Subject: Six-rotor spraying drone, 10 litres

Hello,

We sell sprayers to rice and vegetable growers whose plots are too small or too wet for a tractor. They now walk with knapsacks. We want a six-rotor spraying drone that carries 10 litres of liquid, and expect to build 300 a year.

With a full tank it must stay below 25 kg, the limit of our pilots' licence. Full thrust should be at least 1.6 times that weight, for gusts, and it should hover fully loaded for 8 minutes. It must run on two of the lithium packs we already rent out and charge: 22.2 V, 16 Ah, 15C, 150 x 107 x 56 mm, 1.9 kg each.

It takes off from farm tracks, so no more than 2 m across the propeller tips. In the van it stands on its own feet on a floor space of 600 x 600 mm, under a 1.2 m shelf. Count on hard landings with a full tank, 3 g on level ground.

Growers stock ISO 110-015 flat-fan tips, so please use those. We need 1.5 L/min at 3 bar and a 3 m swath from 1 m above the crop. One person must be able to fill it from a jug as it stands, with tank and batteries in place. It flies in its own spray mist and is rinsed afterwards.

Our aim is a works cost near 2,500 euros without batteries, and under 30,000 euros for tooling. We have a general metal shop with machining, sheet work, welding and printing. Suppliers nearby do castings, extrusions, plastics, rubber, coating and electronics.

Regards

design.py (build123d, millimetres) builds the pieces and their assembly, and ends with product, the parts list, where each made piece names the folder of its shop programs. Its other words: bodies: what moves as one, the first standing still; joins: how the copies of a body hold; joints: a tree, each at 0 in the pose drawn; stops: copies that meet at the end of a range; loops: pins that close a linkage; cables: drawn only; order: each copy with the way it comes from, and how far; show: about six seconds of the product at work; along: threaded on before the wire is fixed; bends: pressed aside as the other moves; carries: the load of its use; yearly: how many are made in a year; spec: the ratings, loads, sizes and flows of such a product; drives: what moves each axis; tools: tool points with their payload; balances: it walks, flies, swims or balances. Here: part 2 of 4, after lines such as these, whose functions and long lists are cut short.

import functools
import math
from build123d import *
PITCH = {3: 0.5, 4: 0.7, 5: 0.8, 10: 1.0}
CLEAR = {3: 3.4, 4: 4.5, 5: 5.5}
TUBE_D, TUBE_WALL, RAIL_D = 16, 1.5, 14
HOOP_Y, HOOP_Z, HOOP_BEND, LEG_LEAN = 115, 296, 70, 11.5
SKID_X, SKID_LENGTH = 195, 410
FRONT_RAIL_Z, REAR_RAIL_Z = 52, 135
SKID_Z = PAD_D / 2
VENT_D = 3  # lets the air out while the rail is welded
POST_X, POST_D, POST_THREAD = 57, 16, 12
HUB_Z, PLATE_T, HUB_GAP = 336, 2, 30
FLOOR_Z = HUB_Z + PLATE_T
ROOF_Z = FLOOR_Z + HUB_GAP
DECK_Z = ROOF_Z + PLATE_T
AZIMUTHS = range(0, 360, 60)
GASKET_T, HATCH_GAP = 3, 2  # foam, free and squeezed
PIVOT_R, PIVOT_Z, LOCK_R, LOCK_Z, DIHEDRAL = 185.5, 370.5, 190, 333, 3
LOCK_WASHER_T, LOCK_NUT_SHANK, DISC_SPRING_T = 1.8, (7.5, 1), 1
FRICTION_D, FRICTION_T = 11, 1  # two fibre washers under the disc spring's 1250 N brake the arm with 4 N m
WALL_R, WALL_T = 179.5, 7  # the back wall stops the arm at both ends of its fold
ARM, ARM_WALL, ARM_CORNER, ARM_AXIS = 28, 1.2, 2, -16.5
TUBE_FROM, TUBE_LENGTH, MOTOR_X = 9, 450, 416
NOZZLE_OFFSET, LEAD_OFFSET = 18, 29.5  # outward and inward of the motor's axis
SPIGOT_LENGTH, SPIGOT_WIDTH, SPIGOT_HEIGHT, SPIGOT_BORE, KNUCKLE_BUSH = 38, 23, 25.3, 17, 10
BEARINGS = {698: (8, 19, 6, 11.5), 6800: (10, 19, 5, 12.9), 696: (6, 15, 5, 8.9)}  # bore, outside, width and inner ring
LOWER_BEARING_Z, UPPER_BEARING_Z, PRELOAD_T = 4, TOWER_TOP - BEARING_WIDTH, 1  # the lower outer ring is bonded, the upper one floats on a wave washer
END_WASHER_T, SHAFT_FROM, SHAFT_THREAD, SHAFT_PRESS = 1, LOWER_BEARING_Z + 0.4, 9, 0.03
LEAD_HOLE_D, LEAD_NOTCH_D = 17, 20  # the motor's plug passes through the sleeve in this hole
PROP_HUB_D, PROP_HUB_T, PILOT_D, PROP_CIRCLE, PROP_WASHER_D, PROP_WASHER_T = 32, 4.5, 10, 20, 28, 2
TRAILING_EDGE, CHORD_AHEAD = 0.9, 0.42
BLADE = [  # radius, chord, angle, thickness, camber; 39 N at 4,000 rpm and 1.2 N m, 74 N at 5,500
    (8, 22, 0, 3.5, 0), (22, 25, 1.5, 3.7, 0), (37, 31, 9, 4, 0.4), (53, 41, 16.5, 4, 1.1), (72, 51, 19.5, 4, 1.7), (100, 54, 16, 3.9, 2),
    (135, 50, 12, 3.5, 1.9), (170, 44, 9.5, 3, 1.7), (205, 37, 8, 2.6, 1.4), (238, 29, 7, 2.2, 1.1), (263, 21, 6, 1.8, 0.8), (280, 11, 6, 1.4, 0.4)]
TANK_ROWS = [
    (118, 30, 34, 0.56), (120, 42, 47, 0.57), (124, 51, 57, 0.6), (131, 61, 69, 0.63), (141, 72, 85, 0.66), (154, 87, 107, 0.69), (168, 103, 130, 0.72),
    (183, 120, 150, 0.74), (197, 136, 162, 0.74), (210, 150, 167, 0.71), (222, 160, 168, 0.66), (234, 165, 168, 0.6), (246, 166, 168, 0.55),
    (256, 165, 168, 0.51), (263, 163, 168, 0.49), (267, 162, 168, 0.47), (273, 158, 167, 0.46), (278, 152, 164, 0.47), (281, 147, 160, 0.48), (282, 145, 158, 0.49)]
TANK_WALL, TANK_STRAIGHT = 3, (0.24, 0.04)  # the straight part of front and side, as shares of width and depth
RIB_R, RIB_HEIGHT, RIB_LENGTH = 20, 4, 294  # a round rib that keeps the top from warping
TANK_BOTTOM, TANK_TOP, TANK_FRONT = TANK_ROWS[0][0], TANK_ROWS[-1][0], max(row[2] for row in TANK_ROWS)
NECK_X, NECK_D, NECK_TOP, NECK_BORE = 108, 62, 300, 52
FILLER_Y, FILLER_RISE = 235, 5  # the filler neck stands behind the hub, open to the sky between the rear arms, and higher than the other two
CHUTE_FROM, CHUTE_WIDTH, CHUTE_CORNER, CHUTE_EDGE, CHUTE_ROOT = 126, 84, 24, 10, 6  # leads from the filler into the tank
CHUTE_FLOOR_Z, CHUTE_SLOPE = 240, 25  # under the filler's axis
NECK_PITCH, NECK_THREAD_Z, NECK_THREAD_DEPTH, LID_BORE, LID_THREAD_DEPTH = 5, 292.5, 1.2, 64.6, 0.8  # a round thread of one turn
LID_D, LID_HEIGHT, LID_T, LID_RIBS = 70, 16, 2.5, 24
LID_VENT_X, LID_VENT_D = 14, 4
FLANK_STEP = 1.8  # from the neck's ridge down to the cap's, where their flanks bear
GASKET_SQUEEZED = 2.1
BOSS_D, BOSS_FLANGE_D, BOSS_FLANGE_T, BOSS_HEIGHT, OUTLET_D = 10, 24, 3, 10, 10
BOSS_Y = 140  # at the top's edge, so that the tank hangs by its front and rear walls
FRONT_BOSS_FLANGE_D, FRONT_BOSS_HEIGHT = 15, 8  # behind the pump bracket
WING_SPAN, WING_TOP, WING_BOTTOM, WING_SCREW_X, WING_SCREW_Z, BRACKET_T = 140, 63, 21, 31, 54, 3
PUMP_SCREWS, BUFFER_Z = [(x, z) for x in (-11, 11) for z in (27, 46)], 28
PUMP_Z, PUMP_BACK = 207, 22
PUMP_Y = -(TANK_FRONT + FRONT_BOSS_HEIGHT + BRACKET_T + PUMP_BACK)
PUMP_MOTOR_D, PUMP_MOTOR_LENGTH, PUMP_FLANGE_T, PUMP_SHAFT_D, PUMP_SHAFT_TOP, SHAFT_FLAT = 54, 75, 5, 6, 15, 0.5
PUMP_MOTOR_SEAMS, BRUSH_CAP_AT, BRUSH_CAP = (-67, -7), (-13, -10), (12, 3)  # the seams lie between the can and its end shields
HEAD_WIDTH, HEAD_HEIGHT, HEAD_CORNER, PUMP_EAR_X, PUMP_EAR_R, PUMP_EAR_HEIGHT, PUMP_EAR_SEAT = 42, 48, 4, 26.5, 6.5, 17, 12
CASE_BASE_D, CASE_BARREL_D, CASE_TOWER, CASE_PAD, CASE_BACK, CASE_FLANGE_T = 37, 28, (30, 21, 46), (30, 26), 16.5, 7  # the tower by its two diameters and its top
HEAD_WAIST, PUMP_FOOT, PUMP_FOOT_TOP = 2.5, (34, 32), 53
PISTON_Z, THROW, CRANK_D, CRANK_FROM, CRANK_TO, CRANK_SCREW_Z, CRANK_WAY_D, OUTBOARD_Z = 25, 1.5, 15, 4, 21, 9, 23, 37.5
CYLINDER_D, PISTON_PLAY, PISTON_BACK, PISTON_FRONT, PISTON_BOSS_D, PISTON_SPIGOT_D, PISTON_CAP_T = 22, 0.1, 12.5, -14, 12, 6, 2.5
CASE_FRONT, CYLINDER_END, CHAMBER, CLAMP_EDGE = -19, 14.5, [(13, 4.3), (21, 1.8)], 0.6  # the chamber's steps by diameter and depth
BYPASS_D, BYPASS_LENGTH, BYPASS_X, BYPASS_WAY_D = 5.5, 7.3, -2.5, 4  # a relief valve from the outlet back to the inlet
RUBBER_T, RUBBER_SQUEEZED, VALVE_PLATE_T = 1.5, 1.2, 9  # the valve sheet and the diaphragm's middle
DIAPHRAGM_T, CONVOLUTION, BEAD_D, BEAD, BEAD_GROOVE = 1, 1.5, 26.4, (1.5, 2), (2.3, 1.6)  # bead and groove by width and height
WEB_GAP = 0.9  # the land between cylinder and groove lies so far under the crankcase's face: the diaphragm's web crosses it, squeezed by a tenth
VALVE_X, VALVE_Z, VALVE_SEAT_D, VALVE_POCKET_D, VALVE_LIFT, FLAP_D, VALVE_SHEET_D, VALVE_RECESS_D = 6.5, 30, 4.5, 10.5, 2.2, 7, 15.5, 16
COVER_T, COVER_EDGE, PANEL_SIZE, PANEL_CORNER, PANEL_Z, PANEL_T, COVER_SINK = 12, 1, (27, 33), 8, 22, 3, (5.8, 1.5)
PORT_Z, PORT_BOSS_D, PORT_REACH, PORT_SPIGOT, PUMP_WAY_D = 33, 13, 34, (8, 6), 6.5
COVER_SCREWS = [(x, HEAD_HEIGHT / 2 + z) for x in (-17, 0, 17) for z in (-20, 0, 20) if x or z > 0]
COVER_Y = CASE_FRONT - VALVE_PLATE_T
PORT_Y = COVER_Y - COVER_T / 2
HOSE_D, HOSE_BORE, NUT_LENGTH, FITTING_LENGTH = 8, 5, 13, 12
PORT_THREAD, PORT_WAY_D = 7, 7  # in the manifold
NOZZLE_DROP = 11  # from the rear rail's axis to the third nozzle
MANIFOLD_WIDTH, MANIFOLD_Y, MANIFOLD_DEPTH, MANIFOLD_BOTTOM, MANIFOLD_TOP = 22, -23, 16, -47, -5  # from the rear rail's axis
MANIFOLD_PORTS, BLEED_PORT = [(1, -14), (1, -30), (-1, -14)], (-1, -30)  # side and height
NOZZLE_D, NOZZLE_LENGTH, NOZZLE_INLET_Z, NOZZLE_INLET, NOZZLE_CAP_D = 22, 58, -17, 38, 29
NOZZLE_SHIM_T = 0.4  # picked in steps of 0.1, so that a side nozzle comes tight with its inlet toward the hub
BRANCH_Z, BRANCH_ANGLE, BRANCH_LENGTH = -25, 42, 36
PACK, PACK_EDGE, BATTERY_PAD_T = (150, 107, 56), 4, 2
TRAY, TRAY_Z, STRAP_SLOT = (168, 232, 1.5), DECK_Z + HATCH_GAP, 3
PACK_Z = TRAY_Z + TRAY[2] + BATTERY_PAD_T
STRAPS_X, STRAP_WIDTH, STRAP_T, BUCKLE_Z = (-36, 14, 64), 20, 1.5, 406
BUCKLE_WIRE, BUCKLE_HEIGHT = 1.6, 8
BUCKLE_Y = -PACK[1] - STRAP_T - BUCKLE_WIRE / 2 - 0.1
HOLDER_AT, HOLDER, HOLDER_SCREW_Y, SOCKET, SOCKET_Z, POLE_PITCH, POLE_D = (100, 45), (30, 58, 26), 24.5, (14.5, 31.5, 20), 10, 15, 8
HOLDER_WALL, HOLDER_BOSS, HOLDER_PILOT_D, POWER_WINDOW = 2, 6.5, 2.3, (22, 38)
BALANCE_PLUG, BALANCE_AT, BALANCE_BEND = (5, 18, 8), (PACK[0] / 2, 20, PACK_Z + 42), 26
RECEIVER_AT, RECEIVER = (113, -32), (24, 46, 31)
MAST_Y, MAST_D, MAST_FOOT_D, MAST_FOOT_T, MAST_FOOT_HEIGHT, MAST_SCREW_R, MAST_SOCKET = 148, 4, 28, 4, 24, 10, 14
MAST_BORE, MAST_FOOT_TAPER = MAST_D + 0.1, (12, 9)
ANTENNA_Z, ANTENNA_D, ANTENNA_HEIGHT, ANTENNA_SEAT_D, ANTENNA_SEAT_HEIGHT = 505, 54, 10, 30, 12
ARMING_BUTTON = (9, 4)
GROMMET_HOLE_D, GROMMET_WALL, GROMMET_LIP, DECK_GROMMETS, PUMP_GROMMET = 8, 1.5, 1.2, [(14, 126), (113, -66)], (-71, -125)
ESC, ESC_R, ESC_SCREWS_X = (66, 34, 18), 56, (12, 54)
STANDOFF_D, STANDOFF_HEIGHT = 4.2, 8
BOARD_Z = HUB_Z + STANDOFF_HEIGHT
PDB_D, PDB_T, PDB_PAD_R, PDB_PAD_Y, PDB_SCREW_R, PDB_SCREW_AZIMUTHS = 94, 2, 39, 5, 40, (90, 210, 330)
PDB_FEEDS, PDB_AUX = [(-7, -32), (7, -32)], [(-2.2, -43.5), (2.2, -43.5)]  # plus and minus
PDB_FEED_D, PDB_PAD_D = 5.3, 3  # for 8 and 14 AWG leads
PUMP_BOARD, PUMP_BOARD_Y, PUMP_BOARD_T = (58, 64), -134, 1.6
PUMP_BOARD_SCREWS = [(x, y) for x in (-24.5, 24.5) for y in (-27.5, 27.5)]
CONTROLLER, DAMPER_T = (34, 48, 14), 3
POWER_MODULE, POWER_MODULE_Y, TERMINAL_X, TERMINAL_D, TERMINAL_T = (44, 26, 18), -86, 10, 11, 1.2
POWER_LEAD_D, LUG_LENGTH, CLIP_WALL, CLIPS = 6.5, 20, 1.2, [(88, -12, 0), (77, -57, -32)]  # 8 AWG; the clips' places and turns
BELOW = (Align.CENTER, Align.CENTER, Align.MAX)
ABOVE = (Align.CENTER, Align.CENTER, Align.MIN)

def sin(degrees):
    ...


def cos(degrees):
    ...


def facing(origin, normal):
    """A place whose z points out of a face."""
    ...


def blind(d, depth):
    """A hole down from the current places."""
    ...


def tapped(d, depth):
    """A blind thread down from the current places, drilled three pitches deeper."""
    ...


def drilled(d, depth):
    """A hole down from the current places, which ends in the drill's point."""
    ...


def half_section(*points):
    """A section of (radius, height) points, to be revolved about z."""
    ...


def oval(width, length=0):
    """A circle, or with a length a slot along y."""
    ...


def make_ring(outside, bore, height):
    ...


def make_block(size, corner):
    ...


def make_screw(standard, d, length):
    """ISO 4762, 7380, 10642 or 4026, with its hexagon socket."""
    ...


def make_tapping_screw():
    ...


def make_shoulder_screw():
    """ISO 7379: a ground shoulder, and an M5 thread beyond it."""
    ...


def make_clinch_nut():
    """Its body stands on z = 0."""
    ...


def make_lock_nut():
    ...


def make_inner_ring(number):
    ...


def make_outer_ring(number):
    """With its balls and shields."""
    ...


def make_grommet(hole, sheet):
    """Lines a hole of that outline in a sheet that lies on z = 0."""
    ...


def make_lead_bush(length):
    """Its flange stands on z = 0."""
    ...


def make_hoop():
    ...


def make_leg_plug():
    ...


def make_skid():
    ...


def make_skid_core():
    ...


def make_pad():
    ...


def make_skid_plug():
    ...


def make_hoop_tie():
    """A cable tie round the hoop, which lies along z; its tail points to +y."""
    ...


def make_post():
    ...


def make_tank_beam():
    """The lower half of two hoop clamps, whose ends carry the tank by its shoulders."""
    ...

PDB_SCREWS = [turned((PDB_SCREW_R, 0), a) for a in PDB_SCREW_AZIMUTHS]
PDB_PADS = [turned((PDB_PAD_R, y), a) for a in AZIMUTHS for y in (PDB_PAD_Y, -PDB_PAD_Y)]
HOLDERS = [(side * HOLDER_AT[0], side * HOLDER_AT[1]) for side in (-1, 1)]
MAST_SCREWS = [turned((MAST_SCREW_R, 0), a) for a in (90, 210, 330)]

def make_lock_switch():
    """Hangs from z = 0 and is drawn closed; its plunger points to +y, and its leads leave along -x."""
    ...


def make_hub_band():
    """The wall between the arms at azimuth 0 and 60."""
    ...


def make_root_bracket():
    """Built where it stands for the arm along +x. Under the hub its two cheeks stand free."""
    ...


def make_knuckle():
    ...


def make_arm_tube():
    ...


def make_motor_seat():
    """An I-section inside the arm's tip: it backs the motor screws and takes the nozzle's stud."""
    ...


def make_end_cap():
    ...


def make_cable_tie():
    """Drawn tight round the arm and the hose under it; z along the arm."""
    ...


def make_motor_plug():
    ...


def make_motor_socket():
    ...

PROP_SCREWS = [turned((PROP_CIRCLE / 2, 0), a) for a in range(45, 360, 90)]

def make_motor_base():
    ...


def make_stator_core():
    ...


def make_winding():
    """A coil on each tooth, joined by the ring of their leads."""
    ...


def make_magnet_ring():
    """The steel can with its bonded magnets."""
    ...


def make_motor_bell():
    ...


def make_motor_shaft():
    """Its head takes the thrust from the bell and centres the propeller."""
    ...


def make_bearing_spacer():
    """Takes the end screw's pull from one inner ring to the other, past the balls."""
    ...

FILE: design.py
def blade_section(radius, chord, angle, thickness, camber, hand):
    """An aerofoil across the blade, its nose toward the way it turns."""
    def at(back, height):
        y = (CHORD_AHEAD - back) * chord
        return radius, hand * y, PROP_HUB_T / 2 + y * sin(angle) / cos(angle) + 4 * camber * back * (1 - back) + height

    edge, over, under = TRAILING_EDGE / 2, thickness * 0.6, max(thickness * 0.4, 0.6)
    points = [at(1, edge), at(0.68, (edge + 2 * over) / 3), at(0.33, over), at(0.12, 0.78 * over), at(0.03, 0.42 * over), at(0, 0),
              at(0.03, -0.5 * under), at(0.12, -0.88 * under), at(0.33, -under), at(0.68, -(edge + under) / 2), at(1, -edge)]
    curve = Edge.make_spline([Vector(p) for p in points], parameters=[0, 32, 67, 88, 97, 102, 107, 116, 137, 172, 204])
    return Face(Wire([curve, Edge.make_line(points[-1], points[0])]))


def make_propeller(hand):
    """Hand 1 turns anticlockwise."""
    with BuildPart() as blade:
        loft([blade_section(*row, hand) for row in BLADE])
    with BuildPart() as propeller:
        r = PROP_HUB_D / 2
        revolve(half_section((0, 0), (r - 0.2, 0), (r, PROP_HUB_T / 2), (r - 0.2, PROP_HUB_T), (0, PROP_HUB_T)), Axis.Z)
        with PolarLocations(0, 2):
            add(blade.part)
        Hole(PILOT_D / 2)
        with Locations(*PROP_SCREWS):
            Hole(CLEAR[3] / 2)
    return propeller.part


def make_propeller_ccw():
    return make_propeller(1)


def make_propeller_cw():
    return make_propeller(-1)


def make_prop_washer():
    with BuildPart() as washer:
        Cylinder(PROP_WASHER_D / 2, PROP_WASHER_T, align=ABOVE)
        Hole(PILOT_D / 2 + 0.15)
        with Locations(*PROP_SCREWS):
            Hole(CLEAR[3] / 2)
    return washer.part


# ---------------------------------------------------------------- Tank

# The tank is filled from above through the filler; the two necks under the hub stay shut in the field
SIDE_NECKS, FILLER = [(-NECK_X, 0, NECK_TOP), (NECK_X, 0, NECK_TOP)], (0, FILLER_Y, NECK_TOP + FILLER_RISE)
NECKS = [*SIDE_NECKS, FILLER]


def thread_ridge(d, depth, z):
    """One turn on a wall of that diameter, from a height upward; a negative depth stands inward."""
    r, root = d / 2, math.copysign(0.4, depth)
    with BuildPart() as ridge:
        with BuildLine() as path:
            Helix(NECK_PITCH, NECK_PITCH, r, center=(0, 0, z))
        sweep(half_section((r - root, z - 1.7), (r + 0.95 * depth, z - 0.6), (r + depth, z + 0.6), (r - root, z + 1.7)), path.line, is_frenet=True)
    return ridge.part


def tank_section(z, a, b, fullness):
    """A level outline of half width a and half depth b, whose corners run into its short straights without a crease."""
    x, y = TANK_STRAIGHT[0] * a, TANK_STRAIGHT[1] * b
    with BuildSketch(Plane.XY.offset(z)) as section:
        with BuildLine():
            for i in (-1, 1):
                Line((i * a, -y), (i * a, y))
                Line((-x, i * b), (x, i * b))
                for j in (-1, 1):
                    Bezier((i * a, j * y), (i * a, j * (y + fullness * (b - y))), (i * (x + fullness * (a - x)), j * b), (i * x, j * b))
        make_face()
    return section.sketch


def tank_sections(wall):
    """The rows' outlines, set in by a wall."""
    for k, (z, a, b, fullness) in enumerate(TANK_ROWS):
        (z0, a0, b0, _), (z1, a1, b1, _) = TANK_ROWS[max(k - 1, 0)], TANK_ROWS[min(k + 1, len(TANK_ROWS) - 1)]
        flare_a, flare_b = (a1 - a0) / (z1 - z0), (b1 - b0) / (z1 - z0)
        flare = (flare_a + flare_b) / 2
        rise = wall * ({TANK_BOTTOM: 1, TANK_TOP: -1}.get(z) or flare / math.hypot(1, flare))
        yield tank_section(z + rise, a - wall * math.hypot(1, flare_a) + rise * flare_a, b - wall * math.hypot(1, flare_b) + rise * flare_b, fullness)


def tank_rib(r):
    with BuildPart() as rib:
        with BuildSketch(Plane.YZ):
            SlotCenterToCenter(RIB_LENGTH, 2 * r)
            split(bisect_by=Plane.XZ)
        revolve(axis=Axis.Y)
    return rib.part


def tank_chute(wall):
    """Runs out of the rear shoulder. Its roof lies above the rib, so the air leaves by the filler, and its floor drains into the funnel."""
    floor = Plane((0, FILLER_Y, CHUTE_FLOOR_Z), z_dir=(0, -sin(CHUTE_SLOPE), cos(CHUTE_SLOPE)))
    with BuildPart() as chute:
        with BuildSketch(Plane.XY.offset(TANK_TOP + FILLER_RISE - wall)) as plan:
            with Locations((0, FILLER_Y)):
                Circle(CHUTE_WIDTH / 2 - wall)
                Rectangle(CHUTE_WIDTH - 2 * wall, FILLER_Y - CHUTE_FROM - wall, align=(Align.CENTER, Align.MAX))
            fillet(plan.vertices().group_by(Axis.Y)[0], CHUTE_CORNER - wall)
        extrude(amount=TANK_BOTTOM - TANK_TOP)
        split(bisect_by=floor.offset(wall))
        fillet(chute.edges().filter_by(Axis.Z, reverse=True), CHUTE_EDGE - wall)
    return chute.part


@functools.cache
def tank_body(wall=0):
    """The tank's outside, or with a wall its room."""
    sections, chute = list(tank_sections(wall)), tank_chute(wall)
    with BuildPart() as body:
        funnel = loft(sections)
        add(chute)
        fillet(new_edges(funnel, chute, combined=body.part).sort_by(Axis.Z), CHUTE_ROOT + wall)
        with Locations(*[(x, y, z - wall) for x, y, z in NECKS]):
            Cylinder(NECK_D / 2 - wall, NECK_TOP - wall - TANK_TOP + 2 * TANK_WALL, align=BELOW)
        if wall:
            fillet([edge for edge in body.edges(Select.LAST).filter_by(GeomType.CIRCLE) if edge.center().Z < TANK_TOP + FILLER_RISE and edge.is_closed], wall)
            fillet(body.edges().sort_by(Axis.Z)[-len(NECKS):], 2)
        else:
            with Locations(*NECKS):
                add(thread_ridge(NECK_D, NECK_THREAD_DEPTH, NECK_THREAD_Z - NECK_TOP))
        add(Pos(0, 0, TANK_TOP + RIB_HEIGHT - RIB_R) * tank_rib(RIB_R - wall))
    return body.part


def make_tank():
    with BuildPart() as tank:
        add(tank_body())
        add(tank_body(TANK_WALL), mode=Mode.SUBTRACT)
        with Locations(*NECKS):
            blind(NECK_BORE, 2 * TANK_WALL)
        with Locations((0, 0, TANK_BOTTOM + 2 * TANK_WALL)):
            blind(OUTLET_D, 3 * TANK_WALL)
    return tank.part


def make_tank_cap():
    """Screws on the neck; z = 0 is its sealing face."""
    rim = LID_T - LID_HEIGHT
    with BuildPart() as cap:
        with BuildSketch(Plane.XY.offset(rim)):
            Circle(LID_D / 2)
        extrude(amount=LID_HEIGHT, taper=1.5)
        fillet(cap.edges().sort_by(Axis.Z)[-1], 1.5)
        with PolarLocations(LID_D / 2 - 0.4, LID_RIBS):
            with Locations((0, 0, rim)):
                Cone(1.3, 0.9, LID_HEIGHT - 3, align=ABOVE)
        with BuildSketch():
            Circle(LID_BORE / 2)
        extrude(amount=rim, taper=-1, mode=Mode.SUBTRACT)
        add(thread_ridge(LID_BORE, -LID_THREAD_DEPTH, NECK_THREAD_Z - NECK_TOP - GASKET_SQUEEZED - FLANK_STEP))
        with Locations((LID_VENT_X, 0)):
            Hole(LID_VENT_D / 2)
    return cap.part


def make_cap_gasket():
    return make_ring(LID_BORE + 0.8, NECK_BORE, GASKET_T)


def make_relief_valve():
    """Its duckbill lets air in as the tank empties, and its umbrella lets it out."""
    r = LID_VENT_D / 2 + 0.05
    with BuildPart() as valve:
        revolve(half_section((0.3, -4), (r + 0.45, -0.6), (r + 0.45, 0), (r, 0), (r, LID_T), (4.5, LID_T), (4.5, LID_T + 0.3), (1, LID_T + 1.2), (1, 0), (0.2, -3)), Axis.Z)
    return valve.part


def make_boss(flange_d, height):
    """Its flange is spin-welded to z = 0."""
    with BuildPart() as boss:
        Cylinder(flange_d / 2, BOSS_FLANGE_T, align=ABOVE)
        Cylinder(BOSS_D / 2, height, align=ABOVE)
        with Locations((0, 0, height)):
            blind(5, height - 1.5)
    return boss.part


OUTLET_DROP, OUTLET_REACH = 11, 16


def make_tank_outlet():
    """A spin-weld elbow whose slotted strainer stands in the tank."""
    with BuildPart() as outlet:
        Cylinder(13, 3, align=BELOW)
        Cylinder(7, OUTLET_DROP + 8, align=BELOW)
        Cylinder(OUTLET_D / 2 - 0.2, 16, align=ABOVE)
        with Locations(facing((0, 0, -OUTLET_DROP), (1, 0, 0))):
            Cylinder(6.5, OUTLET_REACH, align=ABOVE)
            Cylinder(HOSE_BORE / 2, OUTLET_REACH, align=ABOVE, mode=Mode.SUBTRACT)
        with Locations((0, 0, 14)):
            blind(6.5, OUTLET_DROP + 18)
        with Locations((0, 0, TANK_WALL)):
            Box(OUTLET_D, 1, 10, align=ABOVE, mode=Mode.SUBTRACT)
            Box(1, OUTLET_D, 10, align=ABOVE, mode=Mode.SUBTRACT)
    return outlet.part


# ---------------------------------------------------------------- Pump

PUMP_EARS = [(-PUMP_EAR_X, 0), (PUMP_EAR_X, 0)]
(ROLLER_BORE, ROLLER_D, ROLLER_WIDTH, _), (OUTBOARD_BORE, OUTBOARD_D, OUTBOARD_WIDTH, _) = BEARINGS[6800], BEARINGS[696]
CRANK_BEARING_Z, CRANK_TOP = PISTON_Z - ROLLER_WIDTH / 2, OUTBOARD_Z + OUTBOARD_WIDTH
OUTBOARD_RELIEF = (OUTBOARD_D - 3, 1)
YOKE_WIDTH, YOKE_TOP, YOKE_SLOT = ROLLER_D + 0.08, ROLLER_WIDTH / 2 + 1, (OUTBOARD_BORE + 1, OUTBOARD_BORE + 2 * THROW + 1)
PISTON_D, CRANK_BORE, CRANK_SHOULDER_D = CYLINDER_D - PISTON_PLAY, PUMP_SHAFT_D + 0.02, ROLLER_BORE + 1.6
PUMP_FOOT_T, PISTON_THREAD, PISTON_CAP_SINK_D = PUMP_BACK - CASE_BACK, 6, 6.72
CRANK_PIN_D, CRANK_JOURNAL_D = ROLLER_BORE - 0.04, OUTBOARD_BORE - 0.01
CASE_VENT_Z, CASE_DRAIN_Z = PISTON_Z - 6.5, 3.5


def make_pump_bracket():
    """Flat; y is the height above the pump motor's face."""
    half = [(HEAD_WIDTH / 2, WING_BOTTOM), (HEAD_WIDTH / 2 + 3, 42), (38, 49), (WING_SPAN / 2, WING_TOP - 6), (WING_SPAN / 2, WING_TOP)]
    with BuildPart() as bracket:
        with BuildSketch() as outline:
            Polygon(*half, *[(-x, y) for x, y in reversed(half)], align=None)
            fillet(outline.vertices(), 2.5)
        extrude(amount=BRACKET_T)
        with Locations((-WING_SCREW_X, WING_SCREW_Z), (WING_SCREW_X, WING_SCREW_Z)):
            Hole(CLEAR[5] / 2)
        with Locations(*PUMP_SCREWS):
            Hole(CLEAR[4] / 2)
    return bracket.part


def ear_outline(middle_d):
    """A round flange drawn out to the two ears that join head and motor."""
    with BuildSketch() as outline:
        Circle(middle_d / 2)
        SlotCenterToCenter(2 * PUMP_EAR_X, 2 * PUMP_EAR_R)
        fillet([corner for corner in outline.vertices() if abs(math.hypot(corner.X, corner.Y) - middle_d / 2) < 0.01 and abs(corner.Y) > 1], 2)
    return outline.sketch


def make_pump_motor():
    with BuildPart() as motor:
        Cylinder(PUMP_MOTOR_D / 2, PUMP_MOTOR_LENGTH, align=BELOW)
        fillet(motor.edges().sort_by(Axis.Z)[0], 4)
        with Locations((*BRUSH_CAP_AT, -PUMP_MOTOR_LENGTH)):
            Cylinder(BRUSH_CAP[0] / 2, BRUSH_CAP[1], align=BELOW)
        fillet(motor.edges().sort_by(Axis.Z)[0], 1.5)
        with Locations(*[(0, 0, z) for z in PUMP_MOTOR_SEAMS]):
            add(make_ring(PUMP_MOTOR_D + 1, PUMP_MOTOR_D - 1, 0.8), mode=Mode.SUBTRACT)
        extrude(ear_outline(PUMP_MOTOR_D + 1), -PUMP_FLANGE_T)
        Cylinder(CRANK_WAY_D / 2 - 0.05, 2, align=ABOVE)
        with Locations((0, 0, -10)):
            blind(39, PUMP_MOTOR_LENGTH - 18)
        with Locations((0, 0, 2)):
            blind(PUMP_SHAFT_D + 0.05, PUMP_MOTOR_LENGTH)
        with Locations(*PUMP_EARS):
            blind(4, PUMP_FLANGE_T + 1)
    return motor.part


def make_pump_armature():
    r = PUMP_SHAFT_D / 2
    with BuildPart() as armature:
        revolve(half_section((0, -72), (r, -72), (r, -64), (7, -64), (7, -55), (19, -53), (19, -16), (r, -12), (r, PUMP_SHAFT_TOP - 0.4), (r - 0.4, PUMP_SHAFT_TOP), (0, PUMP_SHAFT_TOP)), Axis.Z)
        with Locations((0, -r, CRANK_FROM)):
            Box(PUMP_SHAFT_D, 2 * SHAFT_FLAT, PUMP_SHAFT_TOP, align=ABOVE, mode=Mode.SUBTRACT)
    return armature.part


def make_crank():
    """Drawn at mid-stroke. Its pin lies between the motor and an outboard bearing."""
    with BuildPart() as crank:
        with Locations((0, 0, CRANK_FROM)):
            Cylinder(CRANK_D / 2, CRANK_TO - CRANK_FROM, align=ABOVE)
        with Locations((THROW, 0, CRANK_TO)):
            Cylinder(CRANK_SHOULDER_D / 2, CRANK_BEARING_Z - CRANK_TO, align=ABOVE)
            Cylinder(CRANK_PIN_D / 2, CRANK_BEARING_Z + ROLLER_WIDTH - CRANK_TO, align=ABOVE)
        with Locations((0, 0, CRANK_TO)):
            Cylinder(CRANK_JOURNAL_D / 2, CRANK_TOP - CRANK_TO, align=ABOVE)
        chamfer(crank.edges().sort_by(Axis.Z)[-1], 0.5)
        with Locations((0, 0, PUMP_SHAFT_TOP + 1)):
            blind(CRANK_BORE, PUMP_SHAFT_TOP)
        with Locations(facing((0, -CRANK_D / 2, CRANK_SCREW_Z), (0, -1, 0))):
            blind(3, CRANK_D / 2)
    return crank.part


def make_piston():
    """A crosshead along y, drawn at mid-stroke; the crank's bearing runs in its slot. The cap seats on its spigot, whose thread is blind."""
    with BuildPart() as piston:
        with BuildSketch(Plane.XZ.offset(-PISTON_BACK)):
            Circle(PISTON_D / 2)
        extrude(amount=PISTON_BACK - PISTON_FRONT)
        chamfer(piston.edges().filter_by(GeomType.CIRCLE), 0.5)
        with Locations(facing((0, PISTON_FRONT, 0), (0, -1, 0))):
            Cylinder(PISTON_BOSS_D / 2, PISTON_FRONT - CASE_FRONT - RUBBER_SQUEEZED, align=ABOVE)
            fillet(piston.edges().sort_by(Axis.Y)[0], CLAMP_EDGE)
            Cylinder(PISTON_SPIGOT_D / 2, PISTON_FRONT - CASE_FRONT, align=ABOVE)
        with Locations((0, 0, YOKE_TOP)):
            Box(2 * PISTON_D, YOKE_WIDTH, PISTON_D, align=BELOW, mode=Mode.SUBTRACT)
        extrude(oval(*YOKE_SLOT), PISTON_D, mode=Mode.SUBTRACT)
        with Locations(facing((0, CASE_FRONT, 0), (0, -1, 0))):
            tapped(3, PISTON_THREAD)
    return piston.part


def make_piston_cap():
    with BuildPart() as cap:
        Cylinder(PISTON_BOSS_D / 2, PISTON_CAP_T, align=ABOVE)
        fillet(cap.edges().sort_by(Axis.Z)[0], CLAMP_EDGE)
        with Locations((0, 0, PISTON_CAP_T)):
            CounterSinkHole(CLEAR[3] / 2, PISTON_CAP_SINK_D / 2, counter_sink_angle=90)
    return cap.part


def waisted_outline():
    """The head's flanges seen from the front, with a lobe round each screw; y is the height."""
    with BuildSketch() as outline:
        with Locations((0, HEAD_HEIGHT / 2)):
            Rectangle(HEAD_WIDTH - 2 * HEAD_WAIST, HEAD_HEIGHT - 2 * HEAD_WAIST)
        with Locations(*COVER_SCREWS):
            Circle(HEAD_CORNER - 0.2)
    return outline.sketch


def cylinder_room():
    """The cylinder, the bead's groove and the sunk, rounded land between them, under the crankcase's face at z = 0."""
    bore, inner, outer, end = CYLINDER_D / 2, (BEAD_D - BEAD_GROOVE[0]) / 2, (BEAD_D + BEAD_GROOVE[0]) / 2, CASE_FRONT - CYLINDER_END
    with BuildPart() as room:
        with BuildSketch(Plane.XZ) as section:
            Polygon((0, 0), (0, end), (bore, end), (bore, -WEB_GAP), (inner, -WEB_GAP), (inner, -BEAD_GROOVE[1]), (outer, -BEAD_GROOVE[1]), (outer, 0), align=None)
            fillet([corner for corner in section.vertices() if abs(corner.Y + WEB_GAP) < 0.01], 0.4)
        revolve(axis=Axis.Z)
    return room.part


def make_crankcase():
    """A moulding in steps: the base with its ears, the crank's tower, the piston's barrel, the flange for the diaphragm and a pad for the foot."""
    front = Plane.XZ.offset(-CASE_FRONT)
    with BuildPart() as case:
        extrude(ear_outline(CASE_BASE_D), PUMP_EAR_HEIGHT)
        fillet(case.edges().group_by(Axis.Z)[-1], 1.2)
        with Locations((0, 0, PUMP_EAR_HEIGHT)):
            Cone(CASE_TOWER[0] / 2, CASE_TOWER[1] / 2, CASE_TOWER[2] - PUMP_EAR_HEIGHT, align=ABOVE)
        fillet(case.edges().sort_by(Axis.Z)[-1], 2)
        with Locations(facing((0, CASE_BACK, PISTON_Z), (0, 1, 0))):
            Cylinder(CASE_BARREL_D / 2, CASE_BACK - CASE_FRONT, align=BELOW)
        extrude(front * waisted_outline(), CASE_FLANGE_T, dir=(0, 1, 0))
        with BuildSketch(Plane.XZ.offset(-CASE_BACK)):
            with Locations((0, PUMP_FOOT_TOP - PUMP_FOOT[1] + CASE_PAD[1] / 2)):
                RectangleRounded(*CASE_PAD, HEAD_CORNER)
        extrude(amount=3)
        with Locations(*[(x, y, PUMP_EAR_HEIGHT) for x, y in PUMP_EARS]):
            CounterBoreHole(CLEAR[4] / 2, 3.75, PUMP_EAR_HEIGHT - PUMP_EAR_SEAT)
        with Locations((0, 0, PISTON_Z)):
            blind(CRANK_WAY_D, PISTON_Z)
        add(Pos(0, CASE_FRONT, PISTON_Z) * Rot(90, 0, 0) * cylinder_room(), mode=Mode.SUBTRACT)
        with Locations((0, 0, CRANK_TOP)):
            blind(OUTBOARD_D, CRANK_TOP)
            Cylinder(OUTBOARD_RELIEF[0] / 2, OUTBOARD_RELIEF[1], align=ABOVE, mode=Mode.SUBTRACT)
        with Locations(*[facing((0, PUMP_BACK, z), (0, 1, 0)) for z in (CASE_VENT_Z, CASE_DRAIN_Z)]):
            blind(VENT_D, PUMP_BACK)
        with Locations(*[facing((x, CASE_FRONT, z), (0, -1, 0)) for x, z in COVER_SCREWS]):
            blind(3, CASE_FLANGE_T)
    return case.part


def make_pump_foot():
    """Carries the four inserts that the bracket is screwed to."""
    with BuildPart() as foot:
        with BuildSketch(Plane.XZ.offset(-PUMP_BACK)):
            with Locations((0, PUMP_FOOT_TOP - PUMP_FOOT[1] / 2)):
                RectangleRounded(*PUMP_FOOT, 2)
            with Locations(*PUMP_SCREWS):
                Circle(2, mode=Mode.SUBTRACT)
        extrude(amount=PUMP_FOOT_T)
    return foot.part


def make_diaphragm():
    """Moulded at mid-stroke, with a convolution that rolls and a bead that seals; its wet face is z = 0."""
    hole, inner, outer = PISTON_SPIGOT_D / 2, PISTON_BOSS_D / 2, CYLINDER_D / 2
    middle, bead, rim = (inner + outer) / 2, (BEAD_D - BEAD[0]) / 2, (BEAD_D + BEAD[0]) / 2
    with BuildPart() as diaphragm:
        with BuildSketch(Plane.XZ) as section:
            with BuildLine():
                wet = ThreePointArc((inner + 0.7, 0), (middle, -CONVOLUTION), (outer - 0.5, 0))
                dry = ThreePointArc((inner + 0.6, -RUBBER_T), (middle, -CONVOLUTION - DIAPHRAGM_T), (outer - 0.1, -DIAPHRAGM_T))
                Polyline(wet @ 0, (hole, 0), (hole, -RUBBER_T), dry @ 0)
                Polyline(wet @ 1, (rim, 0), (rim, -BEAD[1]), (bead, -BEAD[1]), (bead, -DIAPHRAGM_T), dry @ 1)
            make_face()
            fillet(section.vertices().filter_by_position(Axis.X, inner, outer), CLAMP_EDGE)
        revolve(axis=Axis.Z)
    return diaphragm.part


def valve_outline(d):
    with BuildSketch() as outline:
        with Locations((0, VALVE_Z)):
            SlotCenterToCenter(2 * VALVE_X, d)
    return outline.sketch


def make_valve_plate():
    """Holds the pumping chamber, the inlet flap's pocket (-x) and the outlet's seat (+x). Crankcase and cover are screwed hard against it."""
    with BuildPart() as plate:
        extrude(waisted_outline(), VALVE_PLATE_T)
        with Locations(*COVER_SCREWS):
            Hole(CLEAR[3] / 2)
        with Locations(facing((0, PISTON_Z, 0), (0, 0, -1))):
            for d, depth in CHAMBER:
                blind(d, depth)
        extrude(Plane.XY.offset(VALVE_PLATE_T) * valve_outline(VALVE_RECESS_D), -RUBBER_SQUEEZED, mode=Mode.SUBTRACT)
        with Locations((-VALVE_X, VALVE_Z, VALVE_PLATE_T)):
            blind(VALVE_POCKET_D, RUBBER_SQUEEZED + VALVE_LIFT)
        with Locations((-VALVE_X, VALVE_Z), (VALVE_X, VALVE_Z)):
            Hole(VALVE_SEAT_D / 2)
    return plate.part


def make_valve_sheet():
    """The inlet and outlet flaps, drawn shut: the liquid lifts each into its pocket in turn."""
    with BuildPart() as sheet:
        extrude(valve_outline(VALVE_SHEET_D), RUBBER_T)
        with BuildSketch() as slots:
            with Locations((-VALVE_X, VALVE_Z), (VALVE_X, VALVE_Z)):
                Circle(VALVE_POCKET_D / 2)
                Circle(FLAP_D / 2, mode=Mode.SUBTRACT)
                Rectangle(3.5, VALVE_POCKET_D, align=(Align.CENTER, Align.MAX), mode=Mode.SUBTRACT)
            fillet([corner for corner in slots.vertices() if corner.Y < VALVE_Z - 1], 0.6)
        extrude(amount=RUBBER_T, mode=Mode.SUBTRACT)
    return sheet.part

def make_pump_cover():
    """A moulding with a raised panel and a boss for each port. It holds the inlet's seat and the outlet flap's pocket; y is the height, and z points to the front."""
    with BuildPart() as cover:
        with BuildSketch():
            with Locations((0, HEAD_HEIGHT / 2)):
                RectangleRounded(HEAD_WIDTH, HEAD_HEIGHT, HEAD_CORNER)
        extrude(amount=COVER_T)
        fillet(cover.edges().group_by(Axis.Z)[-1], COVER_EDGE)
        with BuildSketch(Plane.XY.offset(COVER_T)):
            with Locations((0, PANEL_Z)):
                RectangleRounded(*PANEL_SIZE, PANEL_CORNER)
        extrude(amount=PANEL_T, taper=10)
        fillet(cover.edges().group_by(Axis.Z)[-1], COVER_EDGE)
        with Locations(*[(x, y, COVER_T + PANEL_T) for x, y in COVER_SCREWS]):
            CounterBoreHole(CLEAR[3] / 2, COVER_SINK[0] / 2, PANEL_T + COVER_SINK[1])
        with Locations((VALVE_X, VALVE_Z, VALVE_LIFT)):
            blind(VALVE_POCKET_D, VALVE_LIFT)
        for side in (-1, 1):
            with Locations(facing((side * PORT_REACH, PORT_Z, COVER_T / 2), (side, 0, 0))):
                Cone(PORT_BOSS_D / 2 + 0.3, PORT_BOSS_D / 2, PORT_REACH - HEAD_WIDTH / 2 + COVER_EDGE, align=BELOW)
                blind(*PORT_SPIGOT)
                drilled(PUMP_WAY_D, PORT_REACH - VALVE_X + 2)
            with Locations(facing((side * VALVE_X, VALVE_Z, 0), (0, 0, -1))):
                drilled(VALVE_SEAT_D, COVER_T / 2 + 2)
        with Locations(facing((VALVE_X, PORT_Z, COVER_T / 2), (1, 0, 0))):
            drilled(BYPASS_D, VALVE_X - BYPASS_X)
            blind(BYPASS_WAY_D, 2 * VALVE_X)
    return cover.part


def make_port_nut():
    """A compression fitting for the hose; its spigot points to -z."""
    with BuildPart() as nut:
        with BuildSketch():
            RegularPolygon(5, 6, major_radius=False)
        extrude(amount=NUT_LENGTH - 5)
        Cylinder(4.6, NUT_LENGTH, align=ABOVE)
        with Locations((0, 0, NUT_LENGTH)):
            Cylinder(5.3, 2.5, align=BELOW)
        Cylinder(PORT_SPIGOT[0] / 2, PORT_SPIGOT[1], align=BELOW)
        Hole(HOSE_BORE / 2)
    return nut.part


def make_bypass_valve():
    """The pressure pushes it onto its seat at z = 0."""
    r = BYPASS_D / 2
    with BuildPart() as valve:
        revolve(half_section((1.5, 0), (r - 0.3, 0), (r, 0.3), (r, BYPASS_LENGTH), (1.5, BYPASS_LENGTH), (1.5, BYPASS_LENGTH - 1), (0, BYPASS_LENGTH - 1), (0, 1), (1.5, 1)), Axis.Z)
    return valve.part


# ---------------------------------------------------------------- Fittings and nozzles

def make_fitting():
    """A hose fitting with an M10 x 1 stem, which points to -z."""
    with BuildPart() as fitting:
        Cylinder(6.25, FITTING_LENGTH, align=ABOVE)
        chamfer(fitting.edges().sort_by(Axis.Z)[-1], 1)
        with BuildSketch():
            RegularPolygon(6.5, 6, major_radius=False)
        extrude(amount=4)
        Cylinder(5, PORT_THREAD - 1.5, align=BELOW)
        Hole(HOSE_BORE / 2)
    return fitting.part


def make_bleed_valve():
    """Its button lets the air out of the line after the tank has run dry."""
    with BuildPart() as valve:
        add(make_fitting())
        with Locations((0, 0, FITTING_LENGTH)):
            Cylinder(4, 10)
    return valve.part


def manifold_outline():
    """Seen along the rear rail, from its axis: a saddle under the rail and the block with the ports in front of it."""
    front, back = MANIFOLD_Y - MANIFOLD_DEPTH / 2, MANIFOLD_Y + MANIFOLD_DEPTH / 2
    with BuildSketch() as outline:
        Polygon((front, MANIFOLD_BOTTOM), (back, MANIFOLD_BOTTOM), (back, -NOZZLE_DROP), (11, -NOZZLE_DROP), (11, MANIFOLD_TOP), (front + 3, MANIFOLD_TOP), (front, MANIFOLD_TOP - 3), align=None)
        fillet(outline.vertices().sort_by_distance((back, -NOZZLE_DROP, 0))[0], 3.2)
        Circle(RAIL_D / 2, mode=Mode.SUBTRACT)
    return outline.sketch


def make_manifold():
    with BuildPart() as manifold:
        extrude(Plane.YZ * manifold_outline(), MANIFOLD_WIDTH / 2, both=True)
        Hole(CLEAR[5] / 2)
        with Locations(*[facing((side * MANIFOLD_WIDTH / 2, MANIFOLD_Y, z), (side, 0, 0)) for side, z in MANIFOLD_PORTS + [BLEED_PORT]]):
            blind(10, PORT_THREAD)
            blind(10 - PITCH[10], PORT_THREAD + 2)
        with Locations(facing((0, MANIFOLD_Y, MANIFOLD_BOTTOM), (0, 0, -1))):
            blind(10, PORT_THREAD)
            blind(10 - PITCH[10], PORT_THREAD + 2)
            blind(PORT_WAY_D, MANIFOLD_PORTS[0][1] - MANIFOLD_BOTTOM + 2)
    return manifold.part


BRANCH = facing((0, 0, BRANCH_Z), (-cos(BRANCH_ANGLE), 0, -sin(BRANCH_ANGLE)))


def make_nozzle_body():
    """Hangs from z = 0; its inlet and its drip valve point to -x."""
    r = NOZZLE_D / 2
    with BuildPart() as body:
        revolve(half_section((0, 0), (12, 0), (12, -5), (8.5, -9), (8.5, -12), (r - 1, -14), (r, -30), (r, -NOZZLE_LENGTH), (9, -NOZZLE_LENGTH), (9, -NOZZLE_LENGTH - 12), (0, -NOZZLE_LENGTH - 12)), Axis.Z)
        with Locations(facing((18, 0, NOZZLE_INLET_Z), (-1, 0, 0))):
            Cylinder(5.5, NOZZLE_INLET + 18, align=ABOVE)
        with Locations(facing((-NOZZLE_INLET + 3, 0, NOZZLE_INLET_Z), (-1, 0, 0))):
            Cylinder(6.3, 11, align=BELOW)
        with Locations(BRANCH):
            Cylinder(9, BRANCH_LENGTH, align=ABOVE)
            Cylinder(3, BRANCH_LENGTH, align=ABOVE, mode=Mode.SUBTRACT)
        with Locations(facing((0, 0, NOZZLE_INLET_Z), (-1, 0, 0))):
            Cylinder(HOSE_BORE / 2, NOZZLE_INLET, align=ABOVE, mode=Mode.SUBTRACT)
        with Locations((0, 0, NOZZLE_INLET_Z + 3)):
            blind(6, NOZZLE_LENGTH)
        with Locations((0, 0, -42)):
            blind(13, NOZZLE_LENGTH)
        blind(5, 9)
    return body.part


def make_drip_valve():
    """The ribbed cap with the sprung diaphragm that shuts when the pump stops."""
    with BuildPart() as valve:
        revolve(half_section((9, -9), (12, -9), (12, 8), (9.5, 12), (0, 12), (0, 9), (8, 9), (8, 2), (0, 2), (0, 0), (9, 0)), Axis.Z)
        with PolarLocations(12, 8):
            Box(2.4, 2.4, 14)
    return valve.part


def make_nozzle_cap():
    r = NOZZLE_CAP_D / 2 - 1
    with BuildPart() as cap:
        revolve(half_section((9, 0), (r - 1.5, 0), (r, -2), (r, -15), (r - 2.5, -21), (6.5, -25), (4.5, -25), (4.5, -16), (9, -16)), Axis.Z)
        with PolarLocations(r, 10):
            with Locations((0, 0, -9)):
                Box(2, 2.4, 12)
    return cap.part


def make_spray_tip():
    """A flat-fan tip under its cylindrical screen; z = 0 is the end of the body."""
    with BuildPart() as tip:
        revolve(half_section((0, 24), (5, 24), (5, 0), (8.9, 0), (8.9, -4), (4.4, -4), (4.4, -14), (2.5, -17), (0.5, -17), (0.5, -14), (2.5, -12), (2.5, -2), (4, 0), (4, 23), (0, 23)), Axis.Z)
        with PolarLocations(4.5, 6):
            with Locations((0, 0, 12)):
                Box(3, 1.2, 18, mode=Mode.SUBTRACT)
        with Locations((0, 0, -17)):
            Box(10, 1, 3, mode=Mode.SUBTRACT)
    return tip.part


# ---------------------------------------------------------------- Supply and electronics

def make_battery():
    with BuildPart() as pack:
        Box(*PACK, align=ABOVE)
        fillet(pack.edges(), PACK_EDGE)
    return pack.part


def make_battery_pad():
    return make_block((PACK[0], 2 * PACK[1] - 6, BATTERY_PAD_T), 6)


def make_strap():
    """Over both packs, with each end sewn round the tray's rim; z = 0 is the tray's underside."""
    height, rim = PACK_Z + PACK[2] - TRAY_Z, TRAY[1] / 2 - PACK[1] - STRAP_T
    with BuildPart() as strap:
        for grow, mode in ((STRAP_T, Mode.ADD), (0, Mode.SUBTRACT)):
            with BuildSketch(Plane.YZ) as loop:
                Rectangle(2 * (PACK[1] + grow), height + grow, align=(Align.CENTER, Align.MIN))
                fillet(loop.vertices().group_by(Axis.Y)[-1], PACK_EDGE + grow)
                with Locations(*[(side * (TRAY[1] - rim) / 2, TRAY[2] / 2) for side in (-1, 1)]):
                    RectangleRounded(rim + 2 * grow, TRAY[2] + 2 * grow, grow + 0.05)
            extrude(amount=STRAP_WIDTH / 2, both=True, mode=mode)
        with Locations(*[facing((0, BUCKLE_Y, BUCKLE_Z - TRAY_Z + end * BUCKLE_HEIGHT / 2), (1, 0, 0)) for end in (-1, 1)]):
            Cylinder(BUCKLE_WIRE / 2 + 1, STRAP_WIDTH - 4)
            Cylinder(BUCKLE_WIRE / 2, STRAP_WIDTH, mode=Mode.SUBTRACT)
    return strap.part


def make_buckle():
    """A ring of wire, round which both ends of the strap turn back."""
    with BuildPart() as buckle:
        with BuildSketch(mode=Mode.PRIVATE) as loop:
            RectangleRounded(STRAP_WIDTH + 2, BUCKLE_HEIGHT, 2)
        with BuildSketch(Plane.YZ):
            with Locations((BUCKLE_HEIGHT / 2, 0)):
                Circle(BUCKLE_WIRE / 2)
        sweep(path=loop.wire())
    return buckle.part


def make_plug_holder():
    """Holds a battery socket upright in a well; hollow from below."""
    (width, length, height), wall = HOLDER, HOLDER_WALL
    with BuildPart() as holder:
        for inset, mode in ((0, Mode.ADD), (wall, Mode.SUBTRACT)):
            with BuildSketch():
                RectangleRounded(width - 2 * inset, length - 2 * inset, 4.5 - inset)
            extrude(amount=height - inset, taper=1.5, mode=mode)
        fillet(holder.edges().group_by(Axis.Z)[-1], 2)
        with BuildSketch(Plane.XY.offset(height - wall)):
            RectangleRounded(SOCKET[0] + 2 * wall + 1, SOCKET[1] + 2 * wall + 1, 3.5)
        extrude(amount=SOCKET_Z - height, taper=1)
        with BuildSketch(Plane.XY.offset(SOCKET_Z)):
            RectangleRounded(SOCKET[0] + 0.1, SOCKET[1] + 0.1, 2)
        extrude(amount=height, taper=-0.7, mode=Mode.SUBTRACT)
        with BuildSketch():
            RectangleRounded(SOCKET[0] - 3, SOCKET[1] - 3, 2)
        extrude(amount=SOCKET_Z, mode=Mode.SUBTRACT)
        with BuildSketch(Plane.XY.offset(height - wall)):
            with Locations((0, -HOLDER_SCREW_Y), (0, HOLDER_SCREW_Y)):
                RectangleRounded(HOLDER_BOSS, HOLDER_BOSS, 1.5)
        extrude(amount=wall - height, taper=0.6)
        with Locations((0, -HOLDER_SCREW_Y), (0, HOLDER_SCREW_Y)):
            Cone(HOLDER_PILOT_D / 2 + 0.05, HOLDER_PILOT_D / 2 - 0.05, 9, align=ABOVE, mode=Mode.SUBTRACT)
            with Locations((0, 0, height)):
                Cone(1.5, 1.8, height / 2, align=BELOW, mode=Mode.SUBTRACT)
    return holder.part


PLUS, MINUS = (0, POLE_PITCH / 2), (0, -POLE_PITCH / 2)


def keyed_outline(width, length):
    """The two cut corners are the key; plus is the pole between them."""
    with BuildSketch() as outline:
        Rectangle(width, length)
        chamfer(outline.vertices().group_by(Axis.Y)[-1], 2.5)
    return outline.sketch


def make_socket():
    """The craft's half, with the pins down in its shroud."""
    with BuildPart() as socket:
        add(make_block(SOCKET, 2))
        extrude(Plane.XY.offset(SOCKET[2]) * keyed_outline(SOCKET[0] - 2.4, SOCKET[1] - 2.4), 10, dir=(0, 0, -1), mode=Mode.SUBTRACT)
        with Locations(PLUS, MINUS):
            Cylinder(POLE_D / 2, SOCKET[2] - 1.5, align=ABOVE)
    return socket.part


PLUG_HEIGHT = 14


def make_plug():
    """The pack's half, whose live contacts lie down in its two bores."""
    with BuildPart() as plug:
        add(make_block((SOCKET[0], SOCKET[1], PLUG_HEIGHT), 2))
        extrude(keyed_outline(SOCKET[0] - 2.35, SOCKET[1] - 2.35), 9.5, dir=(0, 0, -1))
        with Locations(PLUS, MINUS):
            blind(POLE_D, 9.5)
    return plug.part


def make_balance_lead():
    """A ribbon that leaves the pack along x and turns up to its plug."""
    with BuildPart() as lead:
        with BuildSketch(Plane.YZ):
            SlotOverall(9, 1.3)
        revolve(axis=Axis((0, 0, BALANCE_BEND), (0, -1, 0)), revolution_arc=90)
        with Locations((BALANCE_BEND, 0, BALANCE_BEND)):
            add(make_block(BALANCE_PLUG, 0.5))
    return lead.part


def make_receiver():
    with BuildPart() as receiver:
        Box(*RECEIVER, align=ABOVE)
        fillet(receiver.edges().filter_by(Axis.Y).group_by(Axis.Z)[-1], 6)
        with Locations((0, -RECEIVER[1] / 2, 16)):
            Box(10, 4, 5, mode=Mode.SUBTRACT)
    return receiver.part


def make_mast_foot():
    with BuildPart() as foot:
        revolve(half_section((0, 0), (MAST_FOOT_D / 2, 0), (MAST_FOOT_D / 2, MAST_FOOT_T), (MAST_FOOT_TAPER[0] / 2, MAST_FOOT_T), (MAST_FOOT_TAPER[1] / 2, MAST_FOOT_HEIGHT), (0, MAST_FOOT_HEIGHT)), Axis.Z)
        with Locations((0, 0, MAST_FOOT_HEIGHT)):
            blind(MAST_BORE, MAST_SOCKET)
        with Locations(*MAST_SCREWS):
            Hole(1.5)
    return foot.part


MAST_Z = DECK_Z + MAST_FOOT_HEIGHT - MAST_SOCKET
ANTENNA_SOCKET, ANTENNA_SEAT = 8, [(3.5, 0), (4, ANTENNA_SEAT_HEIGHT - 6), (ANTENNA_SEAT_D / 2, ANTENNA_SEAT_HEIGHT - 3)]


def make_mast():
    return make_ring(MAST_D, MAST_D - 1.5, ANTENNA_Z - ANTENNA_SEAT_HEIGHT + ANTENNA_SOCKET - MAST_Z)


def make_antenna_seat():
    top = ANTENNA_SEAT_HEIGHT
    with BuildPart() as seat:
        revolve(half_section((0, 0), *ANTENNA_SEAT, (ANTENNA_SEAT_D / 2, top), (0, top)), Axis.Z)
        with Locations((0, 0, ANTENNA_SOCKET)):
            blind(MAST_BORE, ANTENNA_SOCKET)
    return seat.part


def make_antenna_base():
    with BuildPart() as base:
        Cone(ANTENNA_D / 2 - 6, ANTENNA_D / 2, 3.5, align=ABOVE)
    return base.part


def make_antenna_dome():
    with BuildPart() as dome:
        with BuildSketch(Plane.XZ):
            with BuildLine():
                Polyline((0, ANTENNA_HEIGHT), (0, 3.5), (ANTENNA_D / 2, 3.5), (ANTENNA_D / 2, 5))
                Spline((ANTENNA_D / 2, 5), (0, ANTENNA_HEIGHT), tangents=((-1, 0.6), (-1, 0)))
            make_face()
        revolve(axis=Axis.Z)
        with Locations((0, 0, ANTENNA_HEIGHT)):
            Cylinder(ARMING_BUTTON[0] / 2, 2 * ARMING_BUTTON[1])
        fillet(dome.edges().sort_by(Axis.Z)[-1], 1.5)
    return dome.part


def make_speed_controller():
    """Potted in a finned case; x points along its arm."""
    with BuildPart() as esc:
        Box(*ESC, align=(Align.MIN, Align.CENTER, Align.MIN))
        with Locations(*[(ESC[0] / 2, y, ESC[2]) for y in range(-12, 13, 4)]):
            Box(ESC[0] - 12, 2, 4, align=BELOW, mode=Mode.SUBTRACT)
        with Locations(*[facing((x, 0, 0), (0, 0, -1)) for x in ESC_SCREWS_X]):
            blind(3, 6)
    return esc.part


def make_distribution_board():
    with BuildPart() as board:
        Cylinder(PDB_D / 2, PDB_T, align=ABOVE)
        for d, points in ((3.2, PDB_SCREWS), (PDB_FEED_D, PDB_FEEDS), (PDB_PAD_D, PDB_PADS)):
            with Locations(*points):
                Hole(d / 2)
    return board.part


def make_pump_board():
    with BuildPart() as board:
        Box(*PUMP_BOARD, PUMP_BOARD_T, align=ABOVE)
        with Locations(*PUMP_BOARD_SCREWS):
            Hole(1.6)
    return board.part


def make_damping_pad():
    return make_block((CONTROLLER[0] - 2, CONTROLLER[1] - 2, DAMPER_T), 3)


def make_flight_controller():
    with BuildPart() as controller:
        add(make_block(CONTROLLER, 3))
        with Locations(*[(x * CONTROLLER[0] / 2, y, 9) for x in (-1, 1) for y in (-14, 0, 14)]):
            Box(3, 9, 4, mode=Mode.SUBTRACT)
        with Locations(*[(x, y * CONTROLLER[1] / 2, 9) for x in (-7, 7) for y in (-1, 1)]):
            Box(9, 3, 4, mode=Mode.SUBTRACT)
    return controller.part


TERMINALS, TERMINAL_Z = [(-TERMINAL_X, 0), (TERMINAL_X, 0)], POWER_MODULE[2] + TERMINAL_T


def make_power_module():
    """Potted, with an M5 terminal for each pole of the packs."""
    with BuildPart() as module:
        add(make_block(POWER_MODULE, 2))
        with Locations(*[(x, y, TERMINAL_Z) for x, y in TERMINALS]):
            Cylinder(TERMINAL_D / 2, TERMINAL_T, align=BELOW)
            blind(5, 9)
    return module.part


LUG_BARREL_R = POWER_LEAD_D / 2 + 0.5


def make_cable_lug():
    """Its barrel points along x."""
    with BuildPart() as lug:
        Cylinder(TERMINAL_D / 2, TERMINAL_T, align=ABOVE)
        Box(LUG_LENGTH / 2, POWER_LEAD_D, TERMINAL_T, align=(Align.MIN, Align.CENTER, Align.MIN))
        with Locations(facing((LUG_LENGTH, 0, LUG_BARREL_R + 0.2), (1, 0, 0))):
            Cylinder(LUG_BARREL_R, LUG_LENGTH - 8, align=BELOW)
        Hole(2.65)
    return lug.part


def make_lead_clip():
    """Hangs from z = 0 and holds a pair of power leads along y."""
    with BuildPart() as clip:
        Box(18, 14, CLIP_WALL, align=BELOW)
        with BuildSketch(Plane.XZ):
            with Locations((0, -CLIP_WALL - LUG_BARREL_R)):
                SlotCenterToCenter(POWER_LEAD_D, 2 * LUG_BARREL_R + 2)
                SlotCenterToCenter(POWER_LEAD_D, 2 * LUG_BARREL_R - 0.2, mode=Mode.SUBTRACT)
        extrude(amount=3, both=True)
    return clip.part


# ---------------------------------------------------------------- Places

UP, DOWN = (0, 0, 1), (0, 0, -1)
ROOTS = [Rot(0, 0, a) for a in AZIMUTHS]
ARMS = [root * Pos(PIVOT_R, 0, PIVOT_Z) * Rot(0, -DIHEDRAL, 0) for root in ROOTS]
MOTORS = [arm * Pos(MOTOR_X, 0, ARM_AXIS + ARM / 2) for arm in ARMS]
ROTORS = [motor * Rot(0, 0, -a) for motor, a in zip(MOTORS, AZIMUTHS)]
TIPS = [arm * Pos(TUBE_FROM + TUBE_LENGTH, 0, ARM_AXIS) * Rot(0, 90, 0) for arm in ARMS]
SIDE_ARMS = [ARMS[0], ARMS[3]]
REAR_RAIL = Pos(0, HOOP_Y, REAR_RAIL_Z)
NOZZLES = [arm * Pos(MOTOR_X + NOZZLE_OFFSET, 0, ARM_AXIS - ARM / 2 - NOZZLE_SHIM_T) for arm in SIDE_ARMS] + [REAR_RAIL * Pos(0, 0, -NOZZLE_DROP)]
LEGS = [Pos(side * SKID_X, y, SKID_Z) * Rot(0, -side * LEG_LEAN, 0) for y in (-HOOP_Y, HOOP_Y) for side in (-1, 1)]
SKIDS = [Pos(side * SKID_X, 0, SKID_Z) * Rot(0, -side * LEG_LEAN, 0) for side in (-1, 1)]
BEAMS = [Pos(x, 0, HOOP_Z) for x in (-POST_X, POST_X)]
PUMP = Pos(0, PUMP_Y, PUMP_Z)
TO_FRONT = Rot(90, 0, 0)
VALVE_SHEET = PUMP * Pos(0, COVER_Y + (RUBBER_T + RUBBER_SQUEEZED) / 2) * TO_FRONT
TOP_BOSSES = [Pos(x, y, TANK_TOP) for x in (-POST_X, POST_X) for y in (-BOSS_Y, BOSS_Y)]
FRONT_BOSSES = [Pos(x, -TANK_FRONT, PUMP_Z + WING_SCREW_Z) * TO_FRONT for x in (-WING_SCREW_X, WING_SCREW_X)]
PORTS = [PUMP * facing((side * PORT_REACH, PORT_Y, PORT_Z), (side, 0, 0)) for side in (-1, 1)]
BRANCHES = [REAR_RAIL * facing((side * MANIFOLD_WIDTH / 2, MANIFOLD_Y, z), (side, 0, 0)) for side, z in MANIFOLD_PORTS]
BRANCHES += [REAR_RAIL * facing((0, MANIFOLD_Y, MANIFOLD_BOTTOM), DOWN)]
BLEED = REAR_RAIL * facing((BLEED_PORT[0] * MANIFOLD_WIDTH / 2, MANIFOLD_Y, BLEED_PORT[1]), (BLEED_PORT[0], 0, 0))
BANDS = [root * Pos(0, 0, FLOOR_Z + HUB_GAP / 2) for root in ROOTS]
FRONT_BAND = BANDS.pop(4)
# The second socket is the first turned half round, so that plus is the inner pole of both and either pack fits either one
SOCKETS = [Pos(x, y, DECK_Z + SOCKET_Z) * Rot(0, 0, turn) for (x, y), turn in zip(HOLDERS, (0, 180))]
MODULE = Pos(0, POWER_MODULE_Y, FLOOR_Z)
LUGS = [MODULE * Pos(x, y, TERMINAL_Z) * Rot(0, 0, turn) for (x, y), turn in zip(TERMINALS, (180, 0))]
LEAD_CLIPS = [Pos(x, y, ROOF_Z) * Rot(0, 0, turn) for x, y, turn in CLIPS]
CONTROLLER_Z = BOARD_Z + PDB_T + DAMPER_T

if __name__ == "__main__":
    hoop, leg_plug, skid, pad, skid_plug = make_hoop(), make_leg_plug(), make_skid(), make_pad(), make_skid_plug()
    skid_core = make_skid_core()
    post, beam, band, bracket = make_post(), make_tank_beam(), make_hub_band(), make_root_bracket()
    knuckle, tube, seat, end_cap, tie = make_knuckle(), make_arm_tube(), make_motor_seat(), make_end_cap(), make_cable_tie()
    base, core, winding, ring, bell, shaft = make_motor_base(), make_stator_core(), make_winding(), make_magnet_ring(), make_motor_bell(), make_motor_shaft()
    inner, outer, spacer, end_washer = make_inner_ring(698), make_outer_ring(698), make_bearing_spacer(), make_ring(12, 4.3, END_WASHER_T)
    ccw, cw, washer = make_propeller_ccw(), make_propeller_cw(), make_prop_washer()
    tank_cap, gasket, relief_valve = make_tank_cap(), make_cap_gasket(), make_relief_valve()
    boss, front_boss, port_nut, fitting = make_boss(BOSS_FLANGE_D, BOSS_HEIGHT), make_boss(FRONT_BOSS_FLANGE_D, FRONT_BOSS_HEIGHT), make_port_nut(), make_fitting()
    nozzle, drip_valve, nozzle_cap, spray_tip = make_nozzle_body(), make_drip_valve(), make_nozzle_cap(), make_spray_tip()
    nozzle_shim = make_ring(24, 5.3, NOZZLE_SHIM_T)
    battery, strap, buckle, holder, socket, plug = make_battery(), make_strap(), make_buckle(), make_plug_holder(), make_socket(), make_plug()
    esc, standoff, grommet = make_speed_controller(), make_ring(STANDOFF_D, 3, STANDOFF_HEIGHT), make_grommet([GROMMET_HOLE_D], PLATE_T)
    lock_nut, lock_washer, tapping, screw = make_lock_nut(), make_ring(10.8, 6.5, LOCK_WASHER_T), make_tapping_screw(), functools.cache(make_screw)
    pin, clinch_nut, disc_spring, friction_washer = make_shoulder_screw(), make_clinch_nut(), make_ring(12.5, 6.2, DISC_SPRING_T), make_ring(FRICTION_D, 6.2, FRICTION_T)
    motor_plug, motor_socket, preload_washer, hoop_tie = make_motor_plug(), make_motor_socket(), make_ring(18.7, 15.7, PRELOAD_T), make_hoop_tie()
    power_grommet, lug, lead_clip, balance_lead = make_grommet(POWER_WINDOW, PLATE_T), make_cable_lug(), make_lead_clip(), make_balance_lead()
    tray_standoff = make_ring(STANDOFF_D, 3, TRAY_Z - ROOF_Z)
    bracket_bush, knuckle_bush, sleeve = make_lead_bush(WALL_T - 0.2), make_lead_bush(KNUCKLE_BUSH), make_grommet([LEAD_HOLE_D], ARM_WALL)
    lock_switch = make_lock_switch()
    bearing_heights = (LOWER_BEARING_Z, UPPER_BEARING_Z)

    assembly = Compound(children=[
        make_tank(),  # Tank-1
        *[Pos(x, y, z + GASKET_SQUEEZED) * tank_cap for x, y, z in NECKS],  # Tank cap
        *[Pos(x, y, z + (GASKET_SQUEEZED - GASKET_T) / 2) * gasket for x, y, z in NECKS],  # Cap gasket
